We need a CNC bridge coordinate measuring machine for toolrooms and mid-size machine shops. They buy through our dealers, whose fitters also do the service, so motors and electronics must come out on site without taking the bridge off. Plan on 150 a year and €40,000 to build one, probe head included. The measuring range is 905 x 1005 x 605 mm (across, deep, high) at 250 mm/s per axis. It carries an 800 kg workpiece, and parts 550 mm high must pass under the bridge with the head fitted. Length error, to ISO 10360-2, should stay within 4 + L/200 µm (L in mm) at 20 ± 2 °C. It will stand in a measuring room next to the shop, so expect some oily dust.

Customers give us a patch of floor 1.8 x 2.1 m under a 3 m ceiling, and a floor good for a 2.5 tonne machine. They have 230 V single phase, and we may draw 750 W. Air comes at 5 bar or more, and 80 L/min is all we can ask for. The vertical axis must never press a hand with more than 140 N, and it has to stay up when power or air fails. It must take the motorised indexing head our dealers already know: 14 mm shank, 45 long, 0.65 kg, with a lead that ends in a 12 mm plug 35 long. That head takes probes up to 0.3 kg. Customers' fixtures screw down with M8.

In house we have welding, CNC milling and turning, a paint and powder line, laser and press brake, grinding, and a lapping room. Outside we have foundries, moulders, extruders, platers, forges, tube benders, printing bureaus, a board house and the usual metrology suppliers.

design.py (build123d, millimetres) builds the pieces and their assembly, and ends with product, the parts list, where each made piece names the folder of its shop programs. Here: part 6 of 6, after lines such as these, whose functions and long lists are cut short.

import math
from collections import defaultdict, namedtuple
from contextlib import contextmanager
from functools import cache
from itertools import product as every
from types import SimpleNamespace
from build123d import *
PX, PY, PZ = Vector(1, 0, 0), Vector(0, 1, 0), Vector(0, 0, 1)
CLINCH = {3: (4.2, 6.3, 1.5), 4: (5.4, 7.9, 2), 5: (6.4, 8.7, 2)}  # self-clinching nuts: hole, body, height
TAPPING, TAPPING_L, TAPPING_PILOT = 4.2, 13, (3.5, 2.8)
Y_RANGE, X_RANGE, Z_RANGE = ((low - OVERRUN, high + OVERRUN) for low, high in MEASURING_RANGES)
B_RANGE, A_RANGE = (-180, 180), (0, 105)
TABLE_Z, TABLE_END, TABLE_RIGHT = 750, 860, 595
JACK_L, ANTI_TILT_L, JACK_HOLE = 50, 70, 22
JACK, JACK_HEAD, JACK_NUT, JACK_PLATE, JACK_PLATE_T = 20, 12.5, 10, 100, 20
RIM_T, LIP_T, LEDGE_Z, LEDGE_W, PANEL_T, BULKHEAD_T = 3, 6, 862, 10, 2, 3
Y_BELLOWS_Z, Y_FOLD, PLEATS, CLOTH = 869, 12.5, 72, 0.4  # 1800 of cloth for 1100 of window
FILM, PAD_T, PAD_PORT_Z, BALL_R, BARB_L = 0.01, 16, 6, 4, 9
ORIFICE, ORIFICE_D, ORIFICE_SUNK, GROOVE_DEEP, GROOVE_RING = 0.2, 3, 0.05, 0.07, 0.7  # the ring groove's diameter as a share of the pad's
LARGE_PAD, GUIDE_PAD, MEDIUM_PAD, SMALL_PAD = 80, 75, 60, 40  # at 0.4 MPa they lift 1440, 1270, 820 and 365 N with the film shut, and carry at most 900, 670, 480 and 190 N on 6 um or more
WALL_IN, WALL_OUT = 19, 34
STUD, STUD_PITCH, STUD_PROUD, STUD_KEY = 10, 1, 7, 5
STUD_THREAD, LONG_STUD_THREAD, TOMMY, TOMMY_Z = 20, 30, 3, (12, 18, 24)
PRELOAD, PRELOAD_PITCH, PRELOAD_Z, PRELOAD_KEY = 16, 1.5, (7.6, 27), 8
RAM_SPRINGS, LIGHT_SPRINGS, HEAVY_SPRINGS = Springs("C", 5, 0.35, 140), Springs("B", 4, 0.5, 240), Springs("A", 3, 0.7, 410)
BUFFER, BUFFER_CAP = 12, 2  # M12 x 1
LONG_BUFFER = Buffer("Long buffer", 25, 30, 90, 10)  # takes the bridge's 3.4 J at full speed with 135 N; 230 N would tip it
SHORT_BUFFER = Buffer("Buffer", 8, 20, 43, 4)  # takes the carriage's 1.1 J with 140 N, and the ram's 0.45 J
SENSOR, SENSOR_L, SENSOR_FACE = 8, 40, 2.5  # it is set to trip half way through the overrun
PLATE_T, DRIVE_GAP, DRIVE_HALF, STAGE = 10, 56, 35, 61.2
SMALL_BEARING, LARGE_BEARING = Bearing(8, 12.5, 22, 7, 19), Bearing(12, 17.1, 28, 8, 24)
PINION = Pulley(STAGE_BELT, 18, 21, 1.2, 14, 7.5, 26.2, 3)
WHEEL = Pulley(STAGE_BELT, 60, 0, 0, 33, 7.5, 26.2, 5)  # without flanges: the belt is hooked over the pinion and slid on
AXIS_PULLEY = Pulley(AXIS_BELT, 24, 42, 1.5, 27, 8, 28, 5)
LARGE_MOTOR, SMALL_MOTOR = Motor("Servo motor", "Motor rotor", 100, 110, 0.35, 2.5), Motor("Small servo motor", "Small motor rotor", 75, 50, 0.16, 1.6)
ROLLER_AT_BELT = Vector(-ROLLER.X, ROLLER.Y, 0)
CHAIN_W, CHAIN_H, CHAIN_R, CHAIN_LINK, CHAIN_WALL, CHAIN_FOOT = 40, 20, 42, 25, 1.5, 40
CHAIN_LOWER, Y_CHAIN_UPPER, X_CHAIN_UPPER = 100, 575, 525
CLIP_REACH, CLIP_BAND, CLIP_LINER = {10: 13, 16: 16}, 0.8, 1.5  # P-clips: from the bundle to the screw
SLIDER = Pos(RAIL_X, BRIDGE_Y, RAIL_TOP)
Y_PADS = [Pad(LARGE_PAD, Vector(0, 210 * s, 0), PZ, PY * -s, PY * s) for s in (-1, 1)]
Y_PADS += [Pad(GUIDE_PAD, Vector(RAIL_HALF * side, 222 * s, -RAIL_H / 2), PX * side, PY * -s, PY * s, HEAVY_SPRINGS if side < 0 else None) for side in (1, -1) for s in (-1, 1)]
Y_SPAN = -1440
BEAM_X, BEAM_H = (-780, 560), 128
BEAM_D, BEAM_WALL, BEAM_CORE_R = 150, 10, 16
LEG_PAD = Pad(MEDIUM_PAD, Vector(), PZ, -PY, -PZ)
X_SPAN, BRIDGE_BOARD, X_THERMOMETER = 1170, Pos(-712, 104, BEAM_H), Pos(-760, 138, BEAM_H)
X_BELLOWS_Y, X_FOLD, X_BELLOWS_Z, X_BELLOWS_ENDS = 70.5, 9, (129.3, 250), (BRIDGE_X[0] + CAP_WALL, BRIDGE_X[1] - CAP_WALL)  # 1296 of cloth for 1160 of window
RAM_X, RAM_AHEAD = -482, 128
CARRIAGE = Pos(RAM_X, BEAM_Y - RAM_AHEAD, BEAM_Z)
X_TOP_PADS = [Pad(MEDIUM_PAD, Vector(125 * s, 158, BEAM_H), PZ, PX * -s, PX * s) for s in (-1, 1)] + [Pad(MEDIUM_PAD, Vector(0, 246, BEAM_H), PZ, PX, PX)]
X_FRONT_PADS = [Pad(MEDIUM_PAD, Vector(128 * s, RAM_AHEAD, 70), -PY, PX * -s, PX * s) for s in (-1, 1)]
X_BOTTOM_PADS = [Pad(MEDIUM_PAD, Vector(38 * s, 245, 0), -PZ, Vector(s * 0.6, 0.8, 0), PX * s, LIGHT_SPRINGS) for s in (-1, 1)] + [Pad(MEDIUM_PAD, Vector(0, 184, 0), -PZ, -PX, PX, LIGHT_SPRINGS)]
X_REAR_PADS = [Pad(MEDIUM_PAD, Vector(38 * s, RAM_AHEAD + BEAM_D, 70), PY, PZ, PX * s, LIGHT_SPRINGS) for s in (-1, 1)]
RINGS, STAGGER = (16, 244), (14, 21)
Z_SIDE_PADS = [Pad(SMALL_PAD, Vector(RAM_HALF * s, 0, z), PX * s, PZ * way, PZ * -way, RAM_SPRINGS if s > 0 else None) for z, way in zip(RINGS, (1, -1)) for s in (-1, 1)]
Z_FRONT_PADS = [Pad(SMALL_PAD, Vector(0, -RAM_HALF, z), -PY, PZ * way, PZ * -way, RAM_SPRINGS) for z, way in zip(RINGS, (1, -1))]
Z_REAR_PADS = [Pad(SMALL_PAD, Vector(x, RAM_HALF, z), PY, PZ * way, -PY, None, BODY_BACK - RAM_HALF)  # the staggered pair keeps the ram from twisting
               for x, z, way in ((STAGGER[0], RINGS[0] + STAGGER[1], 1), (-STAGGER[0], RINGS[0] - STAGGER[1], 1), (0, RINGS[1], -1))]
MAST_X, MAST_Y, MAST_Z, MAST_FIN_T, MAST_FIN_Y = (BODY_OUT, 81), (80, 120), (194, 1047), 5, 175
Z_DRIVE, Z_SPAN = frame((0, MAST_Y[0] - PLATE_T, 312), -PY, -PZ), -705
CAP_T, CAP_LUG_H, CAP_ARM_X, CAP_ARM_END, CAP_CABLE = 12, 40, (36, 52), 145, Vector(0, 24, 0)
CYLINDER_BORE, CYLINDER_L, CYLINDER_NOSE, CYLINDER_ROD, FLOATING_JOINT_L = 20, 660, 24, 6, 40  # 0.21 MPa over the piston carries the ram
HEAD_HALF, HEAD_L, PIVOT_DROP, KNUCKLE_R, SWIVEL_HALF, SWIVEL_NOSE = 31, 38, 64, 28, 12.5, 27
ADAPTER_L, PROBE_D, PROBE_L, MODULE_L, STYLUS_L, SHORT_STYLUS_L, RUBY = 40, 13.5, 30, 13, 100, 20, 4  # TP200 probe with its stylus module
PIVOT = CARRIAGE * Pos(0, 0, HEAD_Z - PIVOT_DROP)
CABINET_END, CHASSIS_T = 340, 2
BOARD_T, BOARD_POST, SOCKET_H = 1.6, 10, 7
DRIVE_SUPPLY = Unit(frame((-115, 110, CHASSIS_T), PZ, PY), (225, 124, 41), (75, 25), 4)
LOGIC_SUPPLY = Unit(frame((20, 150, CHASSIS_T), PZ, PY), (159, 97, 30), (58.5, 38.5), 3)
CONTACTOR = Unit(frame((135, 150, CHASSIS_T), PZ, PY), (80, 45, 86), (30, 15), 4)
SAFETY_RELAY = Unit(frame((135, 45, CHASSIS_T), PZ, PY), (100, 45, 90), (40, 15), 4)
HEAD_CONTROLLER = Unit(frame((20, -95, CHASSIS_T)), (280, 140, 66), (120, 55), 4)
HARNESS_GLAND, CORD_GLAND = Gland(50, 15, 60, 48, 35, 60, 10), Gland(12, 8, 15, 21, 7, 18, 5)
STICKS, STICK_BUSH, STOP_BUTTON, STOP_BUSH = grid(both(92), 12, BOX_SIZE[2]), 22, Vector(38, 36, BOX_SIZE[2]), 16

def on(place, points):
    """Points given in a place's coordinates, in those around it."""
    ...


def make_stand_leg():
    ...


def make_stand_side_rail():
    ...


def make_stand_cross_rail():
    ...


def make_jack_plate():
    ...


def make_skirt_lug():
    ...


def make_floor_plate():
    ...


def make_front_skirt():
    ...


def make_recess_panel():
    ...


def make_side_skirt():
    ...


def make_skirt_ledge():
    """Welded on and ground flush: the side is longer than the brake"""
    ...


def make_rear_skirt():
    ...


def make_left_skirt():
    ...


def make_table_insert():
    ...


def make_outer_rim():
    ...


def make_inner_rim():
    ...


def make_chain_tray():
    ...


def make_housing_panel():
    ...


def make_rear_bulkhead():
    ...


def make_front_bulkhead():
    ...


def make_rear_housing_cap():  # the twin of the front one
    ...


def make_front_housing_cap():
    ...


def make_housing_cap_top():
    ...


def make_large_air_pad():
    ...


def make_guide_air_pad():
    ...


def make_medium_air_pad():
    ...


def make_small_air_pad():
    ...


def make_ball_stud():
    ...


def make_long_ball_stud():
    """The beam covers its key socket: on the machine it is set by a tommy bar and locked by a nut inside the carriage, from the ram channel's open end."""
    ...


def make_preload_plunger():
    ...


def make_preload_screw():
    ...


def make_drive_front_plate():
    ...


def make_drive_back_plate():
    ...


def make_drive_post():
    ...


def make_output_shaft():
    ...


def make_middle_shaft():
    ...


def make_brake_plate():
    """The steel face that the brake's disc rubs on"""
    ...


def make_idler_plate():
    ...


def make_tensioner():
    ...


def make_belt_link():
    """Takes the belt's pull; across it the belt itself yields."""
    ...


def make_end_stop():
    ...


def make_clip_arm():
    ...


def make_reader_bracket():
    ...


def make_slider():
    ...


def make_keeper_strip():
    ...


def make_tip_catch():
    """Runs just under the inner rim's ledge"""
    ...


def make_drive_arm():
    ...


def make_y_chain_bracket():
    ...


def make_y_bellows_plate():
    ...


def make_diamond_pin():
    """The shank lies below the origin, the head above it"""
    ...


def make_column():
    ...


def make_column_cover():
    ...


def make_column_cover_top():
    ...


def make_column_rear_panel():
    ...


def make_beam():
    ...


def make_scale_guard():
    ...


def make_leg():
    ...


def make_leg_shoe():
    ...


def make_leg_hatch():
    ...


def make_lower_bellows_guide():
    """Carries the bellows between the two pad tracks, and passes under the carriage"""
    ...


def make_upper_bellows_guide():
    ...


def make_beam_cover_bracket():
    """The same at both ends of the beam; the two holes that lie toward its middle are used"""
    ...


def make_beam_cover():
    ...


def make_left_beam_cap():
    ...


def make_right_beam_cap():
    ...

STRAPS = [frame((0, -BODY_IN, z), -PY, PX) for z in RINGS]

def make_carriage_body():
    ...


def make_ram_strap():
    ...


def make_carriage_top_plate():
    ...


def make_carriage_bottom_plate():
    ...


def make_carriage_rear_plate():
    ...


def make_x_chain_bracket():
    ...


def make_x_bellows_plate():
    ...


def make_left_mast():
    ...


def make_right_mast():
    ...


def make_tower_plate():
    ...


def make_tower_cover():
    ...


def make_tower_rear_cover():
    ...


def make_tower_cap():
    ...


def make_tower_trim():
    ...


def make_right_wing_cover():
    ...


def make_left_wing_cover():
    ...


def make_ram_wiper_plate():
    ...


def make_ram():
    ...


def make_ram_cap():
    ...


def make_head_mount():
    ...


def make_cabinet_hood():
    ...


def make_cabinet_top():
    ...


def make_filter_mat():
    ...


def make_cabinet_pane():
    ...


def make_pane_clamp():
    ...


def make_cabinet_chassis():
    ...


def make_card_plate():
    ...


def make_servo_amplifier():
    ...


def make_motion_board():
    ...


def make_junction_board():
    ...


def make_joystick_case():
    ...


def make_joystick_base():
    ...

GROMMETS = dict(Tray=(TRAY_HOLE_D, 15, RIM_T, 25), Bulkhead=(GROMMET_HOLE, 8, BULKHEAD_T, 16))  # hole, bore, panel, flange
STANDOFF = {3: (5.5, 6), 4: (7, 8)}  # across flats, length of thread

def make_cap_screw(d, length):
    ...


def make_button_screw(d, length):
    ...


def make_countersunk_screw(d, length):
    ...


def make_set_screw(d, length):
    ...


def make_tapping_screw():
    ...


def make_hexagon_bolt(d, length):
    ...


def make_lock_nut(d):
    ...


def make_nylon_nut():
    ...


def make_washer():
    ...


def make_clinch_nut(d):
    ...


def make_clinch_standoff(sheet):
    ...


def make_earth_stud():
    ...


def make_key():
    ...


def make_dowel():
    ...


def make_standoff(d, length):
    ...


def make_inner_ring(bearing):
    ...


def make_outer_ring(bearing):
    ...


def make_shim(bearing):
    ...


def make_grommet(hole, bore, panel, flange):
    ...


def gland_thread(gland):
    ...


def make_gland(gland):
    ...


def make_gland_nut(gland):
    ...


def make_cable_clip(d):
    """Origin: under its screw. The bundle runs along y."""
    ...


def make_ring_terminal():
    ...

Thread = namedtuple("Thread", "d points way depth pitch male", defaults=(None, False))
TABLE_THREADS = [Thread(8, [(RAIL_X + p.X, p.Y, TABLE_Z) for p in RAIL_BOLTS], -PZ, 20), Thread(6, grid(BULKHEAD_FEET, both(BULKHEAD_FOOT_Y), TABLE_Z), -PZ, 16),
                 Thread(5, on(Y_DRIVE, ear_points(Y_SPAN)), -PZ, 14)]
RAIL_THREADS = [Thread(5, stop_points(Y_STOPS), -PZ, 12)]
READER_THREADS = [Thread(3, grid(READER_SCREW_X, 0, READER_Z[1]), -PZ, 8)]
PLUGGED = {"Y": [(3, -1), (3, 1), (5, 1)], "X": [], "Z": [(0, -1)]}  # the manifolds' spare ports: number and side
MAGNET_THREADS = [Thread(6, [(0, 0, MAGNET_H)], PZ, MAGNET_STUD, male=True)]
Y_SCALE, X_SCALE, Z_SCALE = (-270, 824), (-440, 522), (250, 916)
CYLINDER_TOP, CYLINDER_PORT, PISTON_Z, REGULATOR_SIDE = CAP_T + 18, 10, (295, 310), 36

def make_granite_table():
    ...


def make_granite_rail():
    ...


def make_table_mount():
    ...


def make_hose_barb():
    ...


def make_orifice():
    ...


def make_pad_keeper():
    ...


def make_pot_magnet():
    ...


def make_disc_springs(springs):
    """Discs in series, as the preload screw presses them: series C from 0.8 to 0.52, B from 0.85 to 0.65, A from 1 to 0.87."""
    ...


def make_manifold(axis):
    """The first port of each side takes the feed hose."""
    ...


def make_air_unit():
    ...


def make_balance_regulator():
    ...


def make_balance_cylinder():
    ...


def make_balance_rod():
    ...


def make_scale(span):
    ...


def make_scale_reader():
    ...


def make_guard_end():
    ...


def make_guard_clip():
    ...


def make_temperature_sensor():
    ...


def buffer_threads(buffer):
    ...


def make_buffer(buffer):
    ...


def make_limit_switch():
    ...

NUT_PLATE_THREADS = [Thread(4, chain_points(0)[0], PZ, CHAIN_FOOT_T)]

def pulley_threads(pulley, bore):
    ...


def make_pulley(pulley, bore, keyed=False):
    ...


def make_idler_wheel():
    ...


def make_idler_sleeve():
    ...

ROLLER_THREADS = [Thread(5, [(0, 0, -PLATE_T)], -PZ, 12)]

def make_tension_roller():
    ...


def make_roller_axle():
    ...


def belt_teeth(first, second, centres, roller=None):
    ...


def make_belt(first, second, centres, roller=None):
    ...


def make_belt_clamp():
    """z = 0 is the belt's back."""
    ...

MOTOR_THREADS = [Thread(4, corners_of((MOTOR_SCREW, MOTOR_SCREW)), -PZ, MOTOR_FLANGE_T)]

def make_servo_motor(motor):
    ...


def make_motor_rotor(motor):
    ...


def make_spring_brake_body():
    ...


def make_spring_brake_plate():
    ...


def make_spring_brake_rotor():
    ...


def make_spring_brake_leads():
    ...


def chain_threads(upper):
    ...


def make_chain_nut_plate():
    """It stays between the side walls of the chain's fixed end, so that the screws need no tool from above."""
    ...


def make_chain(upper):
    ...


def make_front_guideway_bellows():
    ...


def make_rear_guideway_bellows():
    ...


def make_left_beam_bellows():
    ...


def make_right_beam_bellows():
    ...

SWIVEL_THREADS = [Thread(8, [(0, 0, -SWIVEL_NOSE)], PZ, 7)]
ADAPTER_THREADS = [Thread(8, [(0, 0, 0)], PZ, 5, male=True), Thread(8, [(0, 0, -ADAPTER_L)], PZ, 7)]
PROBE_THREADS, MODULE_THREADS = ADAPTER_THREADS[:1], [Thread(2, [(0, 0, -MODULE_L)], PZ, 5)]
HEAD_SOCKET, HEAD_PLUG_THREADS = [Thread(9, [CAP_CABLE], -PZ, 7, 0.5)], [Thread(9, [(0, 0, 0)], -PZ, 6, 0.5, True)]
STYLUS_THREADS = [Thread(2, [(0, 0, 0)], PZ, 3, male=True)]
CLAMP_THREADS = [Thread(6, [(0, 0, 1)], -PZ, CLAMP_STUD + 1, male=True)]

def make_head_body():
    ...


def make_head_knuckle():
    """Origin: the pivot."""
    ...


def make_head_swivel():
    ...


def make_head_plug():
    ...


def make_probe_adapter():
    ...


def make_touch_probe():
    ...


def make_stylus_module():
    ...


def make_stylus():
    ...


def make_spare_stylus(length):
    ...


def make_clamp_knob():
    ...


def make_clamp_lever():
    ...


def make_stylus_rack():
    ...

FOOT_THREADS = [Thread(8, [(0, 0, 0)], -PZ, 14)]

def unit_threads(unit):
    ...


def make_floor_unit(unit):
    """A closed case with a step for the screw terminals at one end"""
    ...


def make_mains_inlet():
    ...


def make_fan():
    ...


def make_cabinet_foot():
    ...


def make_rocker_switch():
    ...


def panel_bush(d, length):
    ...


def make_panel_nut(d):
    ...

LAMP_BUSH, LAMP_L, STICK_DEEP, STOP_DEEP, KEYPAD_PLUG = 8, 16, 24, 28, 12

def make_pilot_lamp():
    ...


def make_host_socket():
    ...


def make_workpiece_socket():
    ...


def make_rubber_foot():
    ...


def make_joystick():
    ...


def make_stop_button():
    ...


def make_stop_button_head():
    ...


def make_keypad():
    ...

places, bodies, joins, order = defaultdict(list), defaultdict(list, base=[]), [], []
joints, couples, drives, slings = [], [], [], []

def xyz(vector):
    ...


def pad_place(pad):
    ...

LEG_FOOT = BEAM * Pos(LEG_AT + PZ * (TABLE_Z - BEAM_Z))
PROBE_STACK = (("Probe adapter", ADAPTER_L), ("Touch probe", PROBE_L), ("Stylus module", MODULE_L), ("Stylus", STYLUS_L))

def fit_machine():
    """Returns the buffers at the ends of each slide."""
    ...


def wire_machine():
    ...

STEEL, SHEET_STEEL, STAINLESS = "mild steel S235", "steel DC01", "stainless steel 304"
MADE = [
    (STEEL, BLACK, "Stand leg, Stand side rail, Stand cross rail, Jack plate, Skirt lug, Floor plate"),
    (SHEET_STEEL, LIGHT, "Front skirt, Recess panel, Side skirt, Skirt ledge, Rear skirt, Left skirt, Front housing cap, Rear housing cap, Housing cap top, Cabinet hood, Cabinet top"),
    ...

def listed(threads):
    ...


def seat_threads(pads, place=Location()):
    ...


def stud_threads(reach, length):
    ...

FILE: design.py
FINE_THREADS = {
    "Jack plate": [Thread(JACK, [(0, 0, 0)], PZ, JACK_PLATE_T)], "Slider": seat_threads(Y_PADS), "Leg shoe": seat_threads([LEG_PAD]), "Carriage body": seat_threads(X_FRONT_PADS + Z_SIDE_PADS + Z_REAR_PADS),
    "Carriage top plate": seat_threads(X_TOP_PADS), "Carriage bottom plate": seat_threads(X_BOTTOM_PADS), "Carriage rear plate": seat_threads(X_REAR_PADS),
    "Ram strap": seat_threads(Z_FRONT_PADS[:1], STRAPS[0].inverse()), "Ball stud": stud_threads(WALL_OUT, STUD_THREAD),
    "Long ball stud": stud_threads(Z_REAR_PADS[0].reach, LONG_STUD_THREAD),
    "Preload screw": [Thread(PRELOAD, [(0, 0, PRELOAD_Z[0])], PZ, PRELOAD_Z[1] - PRELOAD_Z[0], PRELOAD_PITCH, True)],
}


def made_pieces():
    pieces = {name: {"folder": name.lower().replace(" ", "_"), "material": material, "finish": finish} for material, finish, names in MADE for name in names.split(", ")}
    for name, threads in FINE_THREADS.items():
        pieces[name]["threads"] = listed(threads)
    return pieces


def sold(name, material, finish, grams, threads=(), **more):
    return {"bought": name, "material": material, "finish": finish, "grams": grams, **({"threads": listed(threads)} if threads else {}), **more}

def bought_pieces():
    standards = {"Cap": "ISO4762", "Button": "ISO7380", "Countersunk": "ISO10642", "Set": "ISO4026"}
    pieces = {name: {"bought": f"{standards[name.split()[0]]} {name.split()[-1]}"} for name in places if name.split()[0] in standards}
    head, roller = "motorised indexing probe head PH10M, two axes with servo motors, 24 V", "smooth belt idler 16 x 16.5 with two ball bearings, on an axle with M5 thread"
    brake, idler = "spring-applied brake 1 N m, 24 V, bore 8, 56 x 29", "idler pulley HTD 5M, 24 teeth, 15 mm belt, with two ball bearings, bore 8"
    cylinder, stop = "low-friction air cylinder 20 x 630 with floating joint", "emergency stop switch for a 16 mm hole, mushroom head 30, 24 V, two NC contacts"
    granite, black, rubber = "#333537 stone", "black plastic", "black rubber"

    def pulley(size, bore, grams):
        return sold(f"timing pulley HTD {size.belt.pitch}M, {size.teeth} teeth, 15 mm belt, bore {bore}", "aluminium 6061", "aluminium", grams, pulley_threads(size, bore))

    def motor(size, case, rotor):
        name = f"DC servo motor 48 V {size.watts} W, {size.torque} N m at 3000 rpm, with 500-line encoder"
        return {size.case: sold(name, "steel", "black paint", case, MOTOR_THREADS), size.rotor: sold(name, "steel", "steel", rotor)}

    def belt(first, second, centres, grams, past=None):
        teeth, pitch = belt_teeth(first, second, abs(centres), past), first.belt.pitch
        return sold(f"timing belt round-tooth {pitch} mm, 15 wide, endless, {teeth * pitch} long, {teeth} teeth", "rubber", rubber, grams, flexible=True)

    def standoff(d, length, grams):
        across, thread = STANDOFF[d]
        threads = [Thread(d, [(0, 0, 0)], -PZ, thread, male=True), Thread(d, [(0, 0, length)], -PZ, thread)]
        return sold(f"brass spacer M{d} x {length}, hexagon {across}, stud {thread} long", "brass", "brass", grams, threads)

    def nut(d, grams):
        return sold(f"panel nut M{d}x1", "brass", "nickel", grams, [Thread(d, [(0, 0, 0)], PZ, 3, 1)])

    return pieces | {
        "Tapping screw": {"bought": f"TAPPING {TAPPING}x{TAPPING_L}"}, "Jack screw": {"bought": f"ISO4017 M{JACK}x{JACK_L}"}, "Anti-tilt screw": {"bought": f"ISO4017 M{JACK}x{ANTI_TILT_L}"},
        "Jack nut": {"bought": "ISO4035 M20"}, "Magnet nut": {"bought": "ISO4035 M6"}, "Nylon nut": {"bought": "ISO10511 M4"}, "Stud nut": {"bought": "ISO4035 M10x1"}, "Preload nut": {"bought": "ISO4035 M16x1.5"},
        **{f"Clinch nut M{d}": {"bought": f"CLINCH M{d}"} for d in CLINCH}, "Earth stud": {"bought": "STUD M4x10"}, "Washer": {"bought": "ISO7089 M5"},
        **{f"Clinch standoff {t + BOARD_POST}": {"bought": f"STANDOFF M3x{t + BOARD_POST}"} for t in (CHASSIS_T, RIM_T)},
        "Key": sold("parallel key DIN 6885 A, 2 x 2 x 10", "steel C45", "steel", 0.3),
        "Dowel": {"bought": "ISO2338 6x20"}, "Servo switch": {"bought": "SWITCH rocker", "finish": black},
        **{f"Bearing {size} {side} ring": {"bought": f"BEARING {size}"} for size in (608, 6001) for side in ("inner", "outer")},
        "Small shim": sold("shim ring 8 x 12 x 1, steel", "steel", "steel", 0.5), "Large shim": sold("shim ring 12 x 16 x 1, steel", "steel", "steel", 0.7),
        "Board standoff": standoff(3, BOARD_POST, 2.2), "Cover standoff": standoff(4, 40, 14),
        "Granite table": sold("granite surface plate 1490 x 1720 x 250, DIN 876, lapped, with threaded bushes", "granite", granite, 1743000, TABLE_THREADS),
        "Granite rail": sold("granite parallel 150 x 80 x 1650, lapped on four faces, with threaded bushes", "granite", granite, 53700, RAIL_THREADS),
        "Table mount": sold("machine mount 110 x 30, steel cup on rubber, 20 kN", "steel", "black paint", 1300),
        "Hose barb": sold("hose barb fitting M5, for hose 4 x 2.5, brass", "brass", "brass", 1.6, [Thread(5, [(0, 0, 0)], -PZ, 4, male=True)]),
        "Orifice": sold(f"orifice insert {ORIFICE_D} x 3.5, brass, with a ruby jewel of {ORIFICE} bore", "brass", "brass", 0.17),
        **{f"Disc springs {s.series}": sold(f"stack of {s.count} disc springs DIN 2093 {s.series}, 12.5 x 6.2 x {s.t}, {s.newtons} N as fitted", "spring steel", "blackened steel", 1.5, flexible=True)
           for s in (RAM_SPRINGS, LIGHT_SPRINGS, HEAVY_SPRINGS)},
        "Pad keeper": sold("rubber washer 18 x 7.7 x 1.5, self-adhesive", "rubber", rubber, 0.4),
        "Pot magnet": sold("neodymium pot magnet 25 x 7 with M6 x 30 stud, 100 N at a gap of 0.5", "steel", "nickel", 32, MAGNET_THREADS),
        **{f"{axis} manifold": sold(f"air manifold with 12 ports, {12 - len(spare)} with hose tails and {len(spare)} plugged", "aluminium", "aluminium", 105) for axis, spare in PLUGGED.items()},
        "Air service unit": sold("air service unit G1/4: shut-off valve, two filters, regulator 0.4 MPa with gauge, 24 V solenoid valve, pressure switch", "aluminium", "#8a8d90 paint", 1900),
        "Balance regulator": sold("precision air regulator, 0.01 to 0.4 MPa, with check valve", "aluminium", "aluminium", 150),
        "Balance cylinder": sold(cylinder, STAINLESS, "stainless steel", 420, [Thread(CYLINDER_NOSE, [(0, 0, 0)], PZ, CAP_T, 1.5, True), Thread(5, [(CYLINDER_PORT, 0, CAP_T + 9)], -PX, 5.5)]),
        "Balance rod": sold(cylinder, STAINLESS, "chrome", 260, [Thread(CYLINDER_ROD, [(0, 0, MAST_Z[1])], PZ, PLATE_T, male=True)]),
        **{f"{axis} scale": sold(f"optical tape scale, 20 micrometre pitch, {span[1] - span[0]} long, self-adhesive, with reference mark and end clamps", "stainless steel", "gold", round((span[1] - span[0]) * 0.024))
           for axis, span in zip("YXZ", (Y_SCALE, X_SCALE, Z_SCALE))},
        "Scale reader": sold("optical linear encoder read head, 5 V, 0.5 micrometre, RS-422 outputs A, B and reference", "aluminium", "#161618 anodised aluminium", 18, READER_THREADS),
        "Temperature sensor": sold("surface temperature sensor, precision thermistor 10 k, 0.1 K, in an aluminium block 20 x 8 x 5", "aluminium", "aluminium", 2),
        "Guard end": sold("end cap for a 10 x 16 scale guard", "PA6", black, 5),
        "Guard clip": sold("middle clip for a 10 x 16 scale guard, self-adhesive", "PA6", black, 4),
        **{b.name: sold(f"adjustable hydraulic shock absorber M{BUFFER} x 1, stroke {b.stroke}, {b.joules} J, with lock nut", "steel", "blackened steel", grams, buffer_threads(b))
           for b, grams in ((SHORT_BUFFER, 38), (LONG_BUFFER, 68))},
        "Limit switch": sold("photoelectric proximity sensor M8 x 1 x 40, background suppression adjustable 10 to 30 mm, 24 V, NC", "stainless steel", "nickel", 15, [Thread(SENSOR, [(0, 0, 0)], -PZ, SENSOR_L - 3, 1, True)]),
        **motor(LARGE_MOTOR, 780, 270), **motor(SMALL_MOTOR, 560, 155),
        "Tension roller": sold(roller, "steel", "steel", 17), "Roller axle": sold(roller, "steel", "steel", 9, ROLLER_THREADS),
        "Keyed pinion": sold("timing pulley HTD 3M, 18 teeth, 15 mm belt, bore 8 with keyway 2", "aluminium 6061", "aluminium", 10),
        "Spring brake body": sold(brake, STEEL, "zinc steel", 254), "Spring brake plate": sold(brake, STEEL, "nitrided grey steel", 51),
        "Spring brake rotor": sold(brake, "steel hub, aluminium disc with linings", "black linings", 25), "Spring brake leads": sold(brake, "copper wire in silicone", "red silicone", 0.2),
        "Pinion": pulley(PINION, 8, 10), "Middle wheel": pulley(WHEEL, 8, 135), "Output wheel": pulley(WHEEL, 12, 130), "Axis pulley": pulley(AXIS_PULLEY, 12, 60),
        "Idler wheel": sold(idler, "aluminium 6061", "aluminium", 55), "Idler sleeve": sold(idler, "steel", "steel", 22),
        "Stage belt": belt(WHEEL, PINION, STAGE, 8), "Second stage belt": belt(WHEEL, PINION, STAGE, 8, ROLLER_AT_BELT), "Y belt": belt(AXIS_PULLEY, AXIS_PULLEY, Y_SPAN, 165),
        "X belt": belt(AXIS_PULLEY, AXIS_PULLEY, X_SPAN, 135), "Z belt": belt(AXIS_PULLEY, AXIS_PULLEY, Z_SPAN, 85),
        "Belt clamp": sold("toothed clamp plate for HTD 5M belt, 15 wide, 40 x 32", "aluminium", "aluminium", 22),
        "Chain nut plate": sold("nut plate 36 x 36.8 x 5 with two M4, for an energy chain's end bracket", "steel", "zinc steel", 50, NUT_PLATE_THREADS),
        **{f"{axis} chain": sold(f"energy chain 40 x 20, R42, {upper + CHAIN_LOWER + round(math.pi * CHAIN_R)} long, with end brackets", "PA6", black, grams, chain_threads(upper), flexible=True)
           for axis, upper, grams in (("Y", Y_CHAIN_UPPER, 135), ("X", X_CHAIN_UPPER, 125))},
        **{f"{end} guideway bellows": sold(f"flat way cover bellows, 283 wide, {PLEATS} pleats of {Y_FOLD}, coated fabric", "fabric", "#141416 fabric", 230) for end in ("Front", "Rear")},
        **{f"{end} beam bellows": sold(f"flat way cover bellows, 120 wide, {PLEATS} pleats of {X_FOLD}, coated fabric", "fabric", "#0c0c0e fabric", 70) for end in ("Left", "Right")},
        "Head body": sold(head, "aluminium", black, 400, HEAD_SOCKET), "Head knuckle": sold(head, "aluminium", black, 130), "Head swivel": sold(head, "aluminium", black, 115, SWIVEL_THREADS),
        "Head plug": sold("keyed circular plug 12 x 35, 14 poles, M9 x 0.5 coupling, on the head's lead", "brass", "nickel", 16, HEAD_PLUG_THREADS),
        "Probe adapter": sold("probe extension bar M8, 40 long", "stainless steel", "stainless steel", 45, ADAPTER_THREADS),
        "Touch probe": sold("strain-gauge touch-trigger probe TP200, M8, 13.5 x 30, with a magnet that holds its module, for styli to 100 long", "stainless steel", "#d8d2c4 paint", 15, PROBE_THREADS),
        "Stylus module": sold("stylus module TP200 SF with steel seat plate, M2 stylus thread", "steel", "#d8d2c4 paint", 7, MODULE_THREADS),
        "Stylus": sold(f"stylus M2, {STYLUS_L} long, carbon-fibre stem, 4 mm ruby ball", "carbon fibre", "#4a3a30 plastic", 0.9, STYLUS_THREADS),
        **{name: sold(f"stylus module TP200 SF with a {length} mm stylus", "stainless steel", "steel", 8) for name, length in (("Spare stylus", STYLUS_L), ("Short spare stylus", SHORT_STYLUS_L))},
        "Clamp knob": sold("knurled knob 25, M6 x 30 stud", "PA6", black, 14, CLAMP_THREADS), "Clamp lever": sold("wing screw 50, M6 x 30 stud", "PA6", black, 14, CLAMP_THREADS),
        "Stylus rack": sold("stylus changing rack SCR200 for TP200 modules, six ports, on a pillar", "aluminium", "#161618 anodised aluminium", 750),
        "Drive supply": sold("enclosed power supply 48 V 600 W, 12.5 A, 225 x 124 x 41", "aluminium", "aluminium", 980, unit_threads(DRIVE_SUPPLY)),
        "Logic supply": sold("enclosed power supply 24 V 150 W, 6.5 A, 159 x 97 x 30", "aluminium", "aluminium", 480, unit_threads(LOGIC_SUPPLY)),
        "Safety contactor": sold("safety contactor, 2 poles 230 V 16 A and a mirror contact, coil 24 V DC 3 W", "PA6", "#9a9a9a plastic", 380, unit_threads(CONTACTOR)),
        "Safety relay": sold("two-channel safety relay, 24 V 2 W, cross-fault detection, automatic start through its feedback loop, contacts 6 A", "PA6", "#e0c020 plastic", 320, unit_threads(SAFETY_RELAY)),
        "Head controller": sold("probe head controller PHC10 with probe interface PI 200 and stop input, 24 V 50 W", "steel", "#d8d6cc paint", 2100, unit_threads(HEAD_CONTROLLER)),
        "Mains inlet": sold("mains inlet module IEC C14, 250 V 10 A, with two-pole switch and fuse", "PA6", black, 30),
        "Host socket": sold("panel USB type B socket, M22 bush, with lead", "PA6", black, 25, panel_bush(STICK_BUSH, 10)), "Host socket nut": nut(STICK_BUSH, 5),
        "Workpiece socket": sold("keyed panel socket for a workpiece temperature sensor, M16 bush, with lead", "brass", "nickel", 22, panel_bush(STOP_BUSH, LAMP_L)), "Workpiece socket nut": nut(STOP_BUSH, 3.5),
        "Rubber foot": sold("self-adhesive rubber foot 20 x 5", "rubber", rubber, 1.8),
        "Earth terminal": sold("ring terminal M4, 1.5 mm2, for the earth wire", "copper", "tin", 1),
        "Fan": sold("axial fan 120 x 120 x 25, 24 V 4 W", "PBT-GF30", black, 170),
        "Cabinet foot": sold("machine foot 80 x 80 x 40, M8 thread", "PA6", black, 280, FOOT_THREADS),
        **{f"{place} grommet": sold(f"rubber grommet for a {hole} mm hole, {hole} x {bore}, {panel} mm panel", "rubber", rubber, grams, flexible=True)
           for (place, (hole, bore, panel, _)), grams in zip(GROMMETS.items(), (2.17, 1.03))},
        **{name: piece for place, gland, label, grams in (("Harness", HARNESS_GLAND, "split, with an insert for eight cables that have their plugs on", 85), ("Cord", CORD_GLAND, "cable 3.5 to 7 mm", 4)) for name, piece in (
            (f"{place} gland", sold(f"cable gland M{gland.d} x 1.5, {label}, nylon", "PA6", black, grams, gland_thread(gland))),
            (f"{place} gland nut", sold(f"gland nut M{gland.d} x 1.5, nylon", "PA6", black, grams / 5, [Thread(gland.d, [(0, 0, 0)], PZ, gland.nut_t, 1.5)])))},
        **{f"Cable clip {d}": sold(f"cushioned steel loop clamp for a bundle of {d}, with a 5.3 hole", "steel", "zinc steel", grams) for d, grams in zip(CLIP_REACH, (6.5, 8.5))},
        "Pilot lamp": sold("panel indicator lamp 8 mm, LED, 24 V DC", "brass", "#202020 plastic", 4, panel_bush(LAMP_BUSH, LAMP_L)), "Lamp nut": nut(LAMP_BUSH, 1.8),
        "Joystick": sold("Hall-effect joystick, 2 axes, 5 V, spring return, M22 bush", "PA6", black, 35, panel_bush(STICK_BUSH, 10)), "Joystick nut": nut(STICK_BUSH, 5),
        "Stop button": sold(stop, "PA6", black, 10, panel_bush(STOP_BUSH, 9.5)), "Stop button head": sold(stop, "PA6", "#a3161c plastic", 6), "Stop button nut": nut(STOP_BUSH, 3.5),
        "Keypad": sold("membrane keypad, 24 keys, with serial encoder and two joystick inputs, 24 V", "PET", "#3d4a8c plastic", 16),
    }


def copies(name, part):
    return [place * part for place in places[name]]


def slide(name, fixed, moving, place, axis, stroke):
    return {"name": name, "type": "slide", "on": fixed, "moves": moving, "at": xyz(place.position), "axis": xyz(axis), "range": list(stroke)}


if __name__ == "__main__":
    buffers = fit_machine()
    assembly = Compound(children=[
        *copies("Floor plate", make_floor_plate()),  # Floor plate
        *copies("Stand leg", make_stand_leg()),  # Stand leg
        *copies("Skirt lug", make_skirt_lug()),  # Skirt lug
        *copies("Stand side rail", make_stand_side_rail()),  # Stand side rail
        *copies("Stand cross rail", make_stand_cross_rail()),  # Stand cross rail
        *copies("Jack plate", make_jack_plate()),  # Jack plate
        *copies("Jack nut", make_lock_nut(JACK)),  # Jack nut
        *copies("Jack screw", make_hexagon_bolt(JACK, JACK_L)),  # Jack screw
        *copies("Anti-tilt screw", make_hexagon_bolt(JACK, ANTI_TILT_L)),  # Anti-tilt screw
        *copies("Table mount", make_table_mount()),  # Table mount
        *copies("Granite table", make_granite_table()),  # Granite table
        *copies("Table insert", make_table_insert()),  # Table insert
        *copies("Granite rail", make_granite_rail()),  # Granite rail
        *copies("Y scale", make_scale(Y_SCALE)),  # Y scale
        *copies("Keeper strip", make_keeper_strip()),  # Keeper strip
        *copies("Drive back plate", make_drive_back_plate()),  # Drive back plate
        *copies("Bearing 6001 outer ring", make_outer_ring(LARGE_BEARING)),  # Bearing 6001 outer ring
        *copies("Bearing 6001 inner ring", make_inner_ring(LARGE_BEARING)),  # Bearing 6001 inner ring
        *copies("Bearing 608 outer ring", make_outer_ring(SMALL_BEARING)),  # Bearing 608 outer ring
        *copies("Bearing 608 inner ring", make_inner_ring(SMALL_BEARING)),  # Bearing 608 inner ring
        *copies("Small shim", make_shim(SMALL_BEARING)),  # Small shim
        *copies("Middle shaft", make_middle_shaft()),  # Middle shaft
        *copies("Middle wheel", make_pulley(WHEEL, SMALL_BEARING.bore)),  # Middle wheel
        *copies("Pinion", make_pulley(PINION, SMALL_BEARING.bore)),  # Pinion
        *copies("Keyed pinion", make_pulley(PINION, SMALL_BEARING.bore, keyed=True)),  # Keyed pinion
        *copies("Output shaft", make_output_shaft()),  # Output shaft
        *copies("Output wheel", make_pulley(WHEEL, LARGE_BEARING.bore)),  # Output wheel
        *copies("Large shim", make_shim(LARGE_BEARING)),  # Large shim
        *copies("Servo motor", make_servo_motor(LARGE_MOTOR)),  # Servo motor
        *copies("Motor rotor", make_motor_rotor(LARGE_MOTOR)),  # Motor rotor
        *copies("Small servo motor", make_servo_motor(SMALL_MOTOR)),  # Small servo motor
        *copies("Small motor rotor", make_motor_rotor(SMALL_MOTOR)),  # Small motor rotor
        *copies("Stage belt", make_belt(WHEEL, PINION, STAGE)),  # Stage belt
        *copies("Second stage belt", make_belt(WHEEL, PINION, STAGE, ROLLER_AT_BELT)),  # Second stage belt
        *copies("Tension roller", make_tension_roller()),  # Tension roller
        *copies("Roller axle", make_roller_axle()),  # Roller axle
        *copies("Drive post", make_drive_post()),  # Drive post
        *copies("Drive front plate", make_drive_front_plate()),  # Drive front plate
        *copies("Axis pulley", make_pulley(AXIS_PULLEY, LARGE_BEARING.bore)),  # Axis pulley
        *copies("Idler plate", make_idler_plate()),  # Idler plate
        *copies("Idler sleeve", make_idler_sleeve()),  # Idler sleeve
        *copies("Idler wheel", make_idler_wheel()),  # Idler wheel
        *copies("Tensioner", make_tensioner()),  # Tensioner
        *copies("Washer", make_washer()),  # Washer
        *copies("Y belt", make_belt(AXIS_PULLEY, AXIS_PULLEY, -Y_SPAN)),  # Y belt
        *copies("Column", make_column()),  # Column
        *copies("Dowel", make_dowel()),  # Dowel
        *copies("Diamond pin", make_diamond_pin()),  # Diamond pin
        *copies("Slider", make_slider()),  # Slider
        *copies("Y manifold", make_manifold("Y")),  # Y manifold
        *copies("Pot magnet", make_pot_magnet()),  # Pot magnet
        *copies("Magnet nut", make_lock_nut(6)),  # Magnet nut
        *copies("Clip arm", make_clip_arm()),  # Clip arm
        *copies("Cable clip 16", make_cable_clip(16)),  # Cable clip 16
        *copies("Tip catch", make_tip_catch()),  # Tip catch
        *copies("Hose barb", make_hose_barb()),  # Hose barb
        *copies("Large air pad", make_large_air_pad()),  # Large air pad
        *copies("Guide air pad", make_guide_air_pad()),  # Guide air pad
        *copies("Orifice", make_orifice()),  # Orifice
        *copies("Pad keeper", make_pad_keeper()),  # Pad keeper
        *copies("Medium air pad", make_medium_air_pad()),  # Medium air pad
        *copies("Ball stud", make_ball_stud()),  # Ball stud
        *copies("Stud nut", make_lock_nut(STUD)),  # Stud nut
        *copies("Preload plunger", make_preload_plunger()),  # Preload plunger
        *copies("Disc springs A", make_disc_springs(HEAVY_SPRINGS)),  # Disc springs A
        *copies("Preload screw", make_preload_screw()),  # Preload screw
        *copies("Preload nut", make_lock_nut(PRELOAD)),  # Preload nut
        *copies("Scale reader", make_scale_reader()),  # Scale reader
        *copies("Temperature sensor", make_temperature_sensor()),  # Temperature sensor
        *copies("Reader bracket", make_reader_bracket()),  # Reader bracket
        *copies("Y bellows plate", make_y_bellows_plate()),  # Y bellows plate
        *copies("Drive arm", make_drive_arm()),  # Drive arm
        *copies("Y chain bracket", make_y_chain_bracket()),  # Y chain bracket
        *copies("Belt link", make_belt_link()),  # Belt link
        *copies("Leg shoe", make_leg_shoe()),  # Leg shoe
        *copies("Leg hatch", make_leg_hatch()),  # Leg hatch
        *copies("Leg", make_leg()),  # Leg
        *copies("Beam", make_beam()),  # Beam
        *copies("X scale", make_scale(X_SCALE)),  # X scale
        *copies("Scale guard", make_scale_guard()),  # Scale guard
        *copies("Guard end", make_guard_end()),  # Guard end
        *copies("Guard clip", make_guard_clip()),  # Guard clip
        *copies("Carriage body", make_carriage_body()),  # Carriage body
        *copies("Long ball stud", make_long_ball_stud()),  # Long ball stud
        *copies("Z manifold", make_manifold("Z")),  # Z manifold
        *copies("Carriage top plate", make_carriage_top_plate()),  # Carriage top plate
        *copies("X manifold", make_manifold("X")),  # X manifold
        *copies("Carriage bottom plate", make_carriage_bottom_plate()),  # Carriage bottom plate
        *copies("Carriage rear plate", make_carriage_rear_plate()),  # Carriage rear plate
        *copies("Disc springs B", make_disc_springs(LIGHT_SPRINGS)),  # Disc springs B
        *copies("Disc springs C", make_disc_springs(RAM_SPRINGS)),  # Disc springs C
        *copies("X chain bracket", make_x_chain_bracket()),  # X chain bracket
        *copies("X bellows plate", make_x_bellows_plate()),  # X bellows plate
        *copies("Left mast", make_left_mast()),  # Left mast
        *copies("Board standoff", make_standoff(3, BOARD_POST)),  # Board standoff
        *copies("Junction board", make_junction_board()),  # Junction board
        *copies("Balance regulator", make_balance_regulator()),  # Balance regulator
        *copies("Right mast", make_right_mast()),  # Right mast
        *copies("Cable clip 10", make_cable_clip(10)),  # Cable clip 10
        *copies("End stop", make_end_stop()),  # End stop
        *copies("Buffer", make_buffer(SHORT_BUFFER)),  # Buffer
        *copies("Long buffer", make_buffer(LONG_BUFFER)),  # Long buffer
        *copies("Limit switch", make_limit_switch()),  # Limit switch
        *copies("Key", make_key()),  # Key
        *copies("Brake plate", make_brake_plate()),  # Brake plate
        *copies("Spring brake body", make_spring_brake_body()),  # Spring brake body
        *copies("Spring brake plate", make_spring_brake_plate()),  # Spring brake plate
        *copies("Spring brake leads", make_spring_brake_leads()),  # Spring brake leads
        *copies("Spring brake rotor", make_spring_brake_rotor()),  # Spring brake rotor
        *copies("Z belt", make_belt(AXIS_PULLEY, AXIS_PULLEY, -Z_SPAN)),  # Z belt
        *copies("Small air pad", make_small_air_pad()),  # Small air pad
        *copies("Ram", make_ram()),  # Ram
        *copies("Z scale", make_scale(Z_SCALE)),  # Z scale
        *copies("Ram cap", make_ram_cap()),  # Ram cap
        *copies("Balance cylinder", make_balance_cylinder()),  # Balance cylinder
        *copies("Balance rod", make_balance_rod()),  # Balance rod
        *copies("Ram strap", make_ram_strap()),  # Ram strap
        *copies("Belt clamp", make_belt_clamp()),  # Belt clamp
        *copies("Tower plate", make_tower_plate()),  # Tower plate
        *copies("Ram wiper plate", make_ram_wiper_plate()),  # Ram wiper plate
        *copies("X belt", make_belt(AXIS_PULLEY, AXIS_PULLEY, X_SPAN)),  # X belt
        *copies("Front bulkhead", make_front_bulkhead()),  # Front bulkhead
        *copies("Clinch nut M4", make_clinch_nut(4)),  # Clinch nut M4
        *copies("Rear bulkhead", make_rear_bulkhead()),  # Rear bulkhead
        *copies("Bulkhead grommet", make_grommet(*GROMMETS["Bulkhead"])),  # Bulkhead grommet
        *copies("Chain tray", make_chain_tray()),  # Chain tray
        *copies("Tray grommet", make_grommet(*GROMMETS["Tray"])),  # Tray grommet
        *copies("Clinch standoff 13", make_clinch_standoff(RIM_T)),  # Clinch standoff 13
        *copies("Outer rim", make_outer_rim()),  # Outer rim
        *copies("Inner rim", make_inner_rim()),  # Inner rim
        *copies("Y chain", make_chain(Y_CHAIN_UPPER)),  # Y chain
        *copies("Nylon nut", make_nylon_nut()),  # Nylon nut
        *copies("Front guideway bellows", make_front_guideway_bellows()),  # Front guideway bellows
        *copies("Rear guideway bellows", make_rear_guideway_bellows()),  # Rear guideway bellows
        *copies("Housing panel", make_housing_panel()),  # Housing panel
        *copies("Front housing cap", make_front_housing_cap()),  # Front housing cap
        *copies("Housing cap top", make_housing_cap_top()),  # Housing cap top
        *copies("Servo switch", make_rocker_switch()),  # Servo switch
        *copies("Pilot lamp", make_pilot_lamp()),  # Pilot lamp
        *copies("Lamp nut", make_panel_nut(LAMP_BUSH)),  # Lamp nut
        *copies("Rear housing cap", make_rear_housing_cap()),  # Rear housing cap
        *copies("Cover standoff", make_standoff(4, 40)),  # Cover standoff
        *copies("Column cover", make_column_cover()),  # Column cover
        *copies("Column cover top", make_column_cover_top()),  # Column cover top
        *copies("Column rear panel", make_column_rear_panel()),  # Column rear panel
        *copies("Tower cover", make_tower_cover()),  # Tower cover
        *copies("Tower trim", make_tower_trim()),  # Tower trim
        *copies("Left wing cover", make_left_wing_cover()),  # Left wing cover
        *copies("Right wing cover", make_right_wing_cover()),  # Right wing cover
        *copies("Chain nut plate", make_chain_nut_plate()),  # Chain nut plate
        *copies("X chain", make_chain(X_CHAIN_UPPER)),  # X chain
        *copies("Left beam bellows", make_left_beam_bellows()),  # Left beam bellows
        *copies("Right beam bellows", make_right_beam_bellows()),  # Right beam bellows
        *copies("Beam cover", make_beam_cover()),  # Beam cover
        *copies("Beam cover bracket", make_beam_cover_bracket()),  # Beam cover bracket
        *copies("Lower bellows guide", make_lower_bellows_guide()),  # Lower bellows guide
        *copies("Upper bellows guide", make_upper_bellows_guide()),  # Upper bellows guide
        *copies("Left beam cap", make_left_beam_cap()),  # Left beam cap
        *copies("Right beam cap", make_right_beam_cap()),  # Right beam cap
        *copies("Tower rear cover", make_tower_rear_cover()),  # Tower rear cover
        *copies("Tower cap", make_tower_cap()),  # Tower cap
        *copies("Head mount", make_head_mount()),  # Head mount
        *copies("Head body", make_head_body()),  # Head body
        *copies("Head knuckle", make_head_knuckle()),  # Head knuckle
        *copies("Head swivel", make_head_swivel()),  # Head swivel
        *copies("Head plug", make_head_plug()),  # Head plug
        *copies("Probe adapter", make_probe_adapter()),  # Probe adapter
        *copies("Clamp knob", make_clamp_knob()),  # Clamp knob
        *copies("Clamp lever", make_clamp_lever()),  # Clamp lever
        *copies("Touch probe", make_touch_probe()),  # Touch probe
        *copies("Stylus module", make_stylus_module()),  # Stylus module
        *copies("Stylus", make_stylus()),  # Stylus
        *copies("Left skirt", make_left_skirt()),  # Left skirt
        *copies("Clinch nut M5", make_clinch_nut(5)),  # Clinch nut M5
        *copies("Air service unit", make_air_unit()),  # Air service unit
        *copies("Rear skirt", make_rear_skirt()),  # Rear skirt
        *copies("Recess panel", make_recess_panel()),  # Recess panel
        *copies("Front skirt", make_front_skirt()),  # Front skirt
        *copies("Side skirt", make_side_skirt()),  # Side skirt
        *copies("Skirt ledge", make_skirt_ledge()),  # Skirt ledge
        *copies("Cabinet chassis", make_cabinet_chassis()),  # Cabinet chassis
        *copies("Clinch nut M3", make_clinch_nut(3)),  # Clinch nut M3
        *copies("Earth stud", make_earth_stud()),  # Earth stud
        *copies("Earth terminal", make_ring_terminal()),  # Earth terminal
        *copies("Cabinet foot", make_cabinet_foot()),  # Cabinet foot
        *copies("Drive supply", make_floor_unit(DRIVE_SUPPLY)),  # Drive supply
        *copies("Logic supply", make_floor_unit(LOGIC_SUPPLY)),  # Logic supply
        *copies("Safety contactor", make_floor_unit(CONTACTOR)),  # Safety contactor
        *copies("Safety relay", make_floor_unit(SAFETY_RELAY)),  # Safety relay
        *copies("Head controller", make_floor_unit(HEAD_CONTROLLER)),  # Head controller
        *copies("Fan", make_fan()),  # Fan
        *copies("Mains inlet", make_mains_inlet()),  # Mains inlet
        *copies("Host socket", make_host_socket()),  # Host socket
        *copies("Host socket nut", make_panel_nut(STICK_BUSH)),  # Host socket nut
        *copies("Workpiece socket", make_workpiece_socket()),  # Workpiece socket
        *copies("Workpiece socket nut", make_panel_nut(STOP_BUSH)),  # Workpiece socket nut
        *copies("Harness gland", make_gland(HARNESS_GLAND)),  # Harness gland
        *copies("Harness gland nut", make_gland_nut(HARNESS_GLAND)),  # Harness gland nut
        *copies("Card plate", make_card_plate()),  # Card plate
        *copies("Clinch standoff 12", make_clinch_standoff(CHASSIS_T)),  # Clinch standoff 12
        *copies("Servo amplifier", make_servo_amplifier()),  # Servo amplifier
        *copies("Motion board", make_motion_board()),  # Motion board
        *copies("Cabinet hood", make_cabinet_hood()),  # Cabinet hood
        *copies("Cabinet top", make_cabinet_top()),  # Cabinet top
        *copies("Cabinet pane", make_cabinet_pane()),  # Cabinet pane
        *copies("Pane clamp", make_pane_clamp()),  # Pane clamp
        *copies("Filter mat", make_filter_mat()),  # Filter mat
        *copies("Stylus rack", make_stylus_rack()),  # Stylus rack
        *copies("Spare stylus", make_spare_stylus(STYLUS_L)),  # Spare stylus
        *copies("Short spare stylus", make_spare_stylus(SHORT_STYLUS_L)),  # Short spare stylus
        *copies("Joystick case", make_joystick_case()),  # Joystick case
        *copies("Joystick", make_joystick()),  # Joystick
        *copies("Joystick nut", make_panel_nut(STICK_BUSH)),  # Joystick nut
        *copies("Stop button", make_stop_button()),  # Stop button
        *copies("Stop button head", make_stop_button_head()),  # Stop button head
        *copies("Stop button nut", make_panel_nut(STOP_BUSH)),  # Stop button nut
        *copies("Keypad", make_keypad()),  # Keypad
        *copies("Cord gland", make_gland(CORD_GLAND)),  # Cord gland
        *copies("Cord gland nut", make_gland_nut(CORD_GLAND)),  # Cord gland nut
        *copies("Joystick base", make_joystick_base()),  # Joystick base
        *copies("Rubber foot", make_rubber_foot()),  # Rubber foot
        *copies("Tapping screw", make_tapping_screw()),  # Tapping screw
        *copies("Button screw M3x4", make_button_screw(3, 4)),  # Button screw M3x4
        *copies("Button screw M3x6", make_button_screw(3, 6)),  # Button screw M3x6
        *copies("Button screw M3x8", make_button_screw(3, 8)),  # Button screw M3x8
        *copies("Button screw M4x6", make_button_screw(4, 6)),  # Button screw M4x6
        *copies("Button screw M4x8", make_button_screw(4, 8)),  # Button screw M4x8

        *copies("Button screw M4x10", make_button_screw(4, 10)),  # Button screw M4x10
        *copies("Button screw M4x12", make_button_screw(4, 12)),  # Button screw M4x12
        *copies("Button screw M4x16", make_button_screw(4, 16)),  # Button screw M4x16
        *copies("Button screw M5x8", make_button_screw(5, 8)),  # Button screw M5x8
        *copies("Button screw M5x20", make_button_screw(5, 20)),  # Button screw M5x20
        *copies("Cap screw M3x40", make_cap_screw(3, 40)),  # Cap screw M3x40
        *copies("Cap screw M4x12", make_cap_screw(4, 12)),  # Cap screw M4x12
        *copies("Cap screw M4x16", make_cap_screw(4, 16)),  # Cap screw M4x16
        *copies("Cap screw M4x20", make_cap_screw(4, 20)),  # Cap screw M4x20
        *copies("Cap screw M4x30", make_cap_screw(4, 30)),  # Cap screw M4x30
        *copies("Cap screw M5x12", make_cap_screw(5, 12)),  # Cap screw M5x12
        *copies("Cap screw M5x20", make_cap_screw(5, 20)),  # Cap screw M5x20
        *copies("Cap screw M5x25", make_cap_screw(5, 25)),  # Cap screw M5x25
        *copies("Cap screw M5x30", make_cap_screw(5, 30)),  # Cap screw M5x30
        *copies("Cap screw M5x35", make_cap_screw(5, 35)),  # Cap screw M5x35
        *copies("Cap screw M5x60", make_cap_screw(5, 60)),  # Cap screw M5x60
        *copies("Cap screw M5x75", make_cap_screw(5, 75)),  # Cap screw M5x75
        *copies("Cap screw M6x16", make_cap_screw(6, 16)),  # Cap screw M6x16
        *copies("Cap screw M6x20", make_cap_screw(6, 20)),  # Cap screw M6x20
        *copies("Cap screw M6x25", make_cap_screw(6, 25)),  # Cap screw M6x25
        *copies("Cap screw M6x50", make_cap_screw(6, 50)),  # Cap screw M6x50
        *copies("Cap screw M8x12", make_cap_screw(8, 12)),  # Cap screw M8x12
        *copies("Cap screw M8x30", make_cap_screw(8, 30)),  # Cap screw M8x30
        *copies("Cap screw M8x35", make_cap_screw(8, 35)),  # Cap screw M8x35
        *copies("Cap screw M8x40", make_cap_screw(8, 40)),  # Cap screw M8x40
        *copies("Cap screw M8x80", make_cap_screw(8, 80)),  # Cap screw M8x80
        *copies("Cap screw M10x25", make_cap_screw(10, 25)),  # Cap screw M10x25
        *copies("Countersunk screw M3x8", make_countersunk_screw(3, 8)),  # Countersunk screw M3x8
        *copies("Countersunk screw M3x25", make_countersunk_screw(3, 25)),  # Countersunk screw M3x25
        *copies("Countersunk screw M6x25", make_countersunk_screw(6, 25)),  # Countersunk screw M6x25
        *copies("Set screw M3x3", make_set_screw(3, 3)),  # Set screw M3x3
        *copies("Set screw M5x8", make_set_screw(5, 8)),  # Set screw M5x8
        *copies("Set screw M5x10", make_set_screw(5, 10)),  # Set screw M5x10
        *copies("Set screw M5x25", make_set_screw(5, 25)),  # Set screw M5x25
    ])

    tip = PIVOT.position - PZ * (SWIVEL_NOSE + sum(length for _, length in PROBE_STACK))
    touch = TABLE_Z - tip.Z
    tail, orifice = on(LEG_FOOT * pad_place(LEG_PAD), [(MEDIUM_PAD / 2 + BARB_L - 1, 0, PAD_PORT_Z), (0, 0, 2 * ORIFICE)])
    product = {
        "name": "CNC bridge coordinate measuring machine, 905 x 1005 x 605",
        "yearly": 150,
        "pieces": made_pieces() | bought_pieces(),
        "bodies": dict(bodies),
        "joins": joins,
        "joints": [
            slide("Y", "base", "bridge", SLIDER, PY, Y_RANGE),
            slide("X", "bridge", "carriage", CARRIAGE * Pos(0, RAM_AHEAD + BEAM_D / 2, BEAM_H / 2), PX, X_RANGE),
            slide("Z", "carriage", "ram", CARRIAGE * Pos(0, 0, sum(RINGS) / 2), PZ, Z_RANGE),
            {"name": "B", "type": "hinge", "on": "ram", "moves": "knuckle", "at": xyz(PIVOT.position), "axis": xyz(PZ), "range": list(B_RANGE)},
            {"name": "A", "type": "hinge", "on": "knuckle", "moves": "swivel", "at": xyz(PIVOT.position), "axis": xyz(-PX), "range": list(A_RANGE)},
        ] + joints,
        # With the long stylus pointing down the table comes before Z's lower buffer; with the head tilted the whole stroke is free
        "stops": [{"joint": axis, "at": end, "between": [mover, buffer]}
                  for axis, stroke, mover in (("Y", Y_RANGE, "Slider-1"), ("X", X_RANGE, "Carriage top plate-1"), ("Z", Z_RANGE, "Ram cap-1")) for end, buffer in zip(stroke, buffers[axis])],
        "couples": couples,
        "slings": slings,
        "drives": drives[::-1] + [{"joint": axis, "by": unit, "rated": 0.45, "peak": 0.45, "speed": 26, "brake": True}
                                  for axis, unit in (("B", ["Head body-1", "Head knuckle-1"]), ("A", ["Head knuckle-1", "Head swivel-1"]))],
        "tools": [{"on": "Stylus-1", "at": xyz(tip), "payload_kg": 0.004},  # the probe takes 8 g at 50 from its module, so 4 g at this tip
                  {"on": "Head swivel-1", "at": xyz(PIVOT.position - PZ * SWIVEL_NOSE), "payload_kg": 0.3}],  # the heaviest probe that the head takes
        "carries": [{"on": ["Granite table-1"], "newtons": 7850}],
        # Supply rails and what they feed:
        #   230 V, 10 A fused inlet: the 24 V supply, and through the safety contactor the 48 V supply. Earth has its own stud, and the hood its own lead.
        #   48 V, 12.5 A: three servo amplifiers (MOSFET bridges with gate drivers). A comparator cuts the current off at 2.5 A for Y, 1.6 A for X and 0.8 A for Z.
        #     Y has its own cable; X and Z go by the power cables through the chains. The amplifiers' capacitors store what the slides give back as they brake.
        #   24 V, 6.5 A: motion board, safety relay, head controller (head cable and plug: A and B motors, probe), fan, air valve, joystick box, and the bus cable.
        #   Safe 24 V, 1 A, through the safety relay, the pressure switch and the motion board's permit relay: the contactor's coil, each amplifier's motor relay
        #     and gate enable, the Z brake (0.4 A, by the bus cable) and the head controller's stop input.
        #   Both contacts of the stop button go to the safety relay, each in its own pair; it starts only if the contactor's mirror contact has closed.
        #     Without safe 24 V, and with no processor's help, each motor is taken off its bridge and shorted through a resistor (Y stops in 40 mm), the brake closes and the head stands.
        #     The motion board opens the permit relay at a limit switch, a following error or any break in the chain, and closes it only when the servo switch is set anew.
        #   USB from the host computer, and the workpiece's temperature sensor: sockets in the cabinet's rear wall, and on to the motion board.
        #   Bus cable (24 V, safe 24 V, RS-485, latch pair): table board (Y encoder, Y limits, rail temperature, servo switch, lamp), bridge board (Y reader, X encoder, X limits,
        #     beam temperature), carriage board (X and Z readers, Z encoder, Z limits, ram temperature, Z brake). Each board makes its own 5 V and 3.3 V.
        #     The probe's trigger drives the latch pair, whose edge captures all three counters in hardware; each scale's reference mark captures its own for homing.
        #   Air, 0.4 MPa, about 50 L/min: service unit, Y manifold (7 pads), X manifold (10), Z manifold (9), regulator, balance cylinder.
        "cables": wire_machine(),
        "order": order,
        "show": [
            {"move": {"Y": -620, "X": 620}, "seconds": 2.5},
            {"move": {"Z": touch}, "seconds": 1.7},
            {"move": {"Z": touch + 150, "X": 760}, "seconds": 0.8},
            {"move": {"A": 90, "B": -90}, "seconds": 2},
            {"move": {"X": 300, "Y": -300, "Z": -150, "B": 90}, "seconds": 2},
            {"move": {"X": 0, "Y": 0, "Z": 0, "A": 0, "B": 0}, "seconds": 2},
        ],
        "spec": {"size": [1607, 1824, 2652], "grams": 2200000, "volts": 230, "watts": 750,
                 "mates": [["Table insert-1", "M8"]],
                 "flows": [{"of": "air", "bar": 4, "in": xyz(tail), "out": xyz(orifice), "bore": ORIFICE}]},
    }
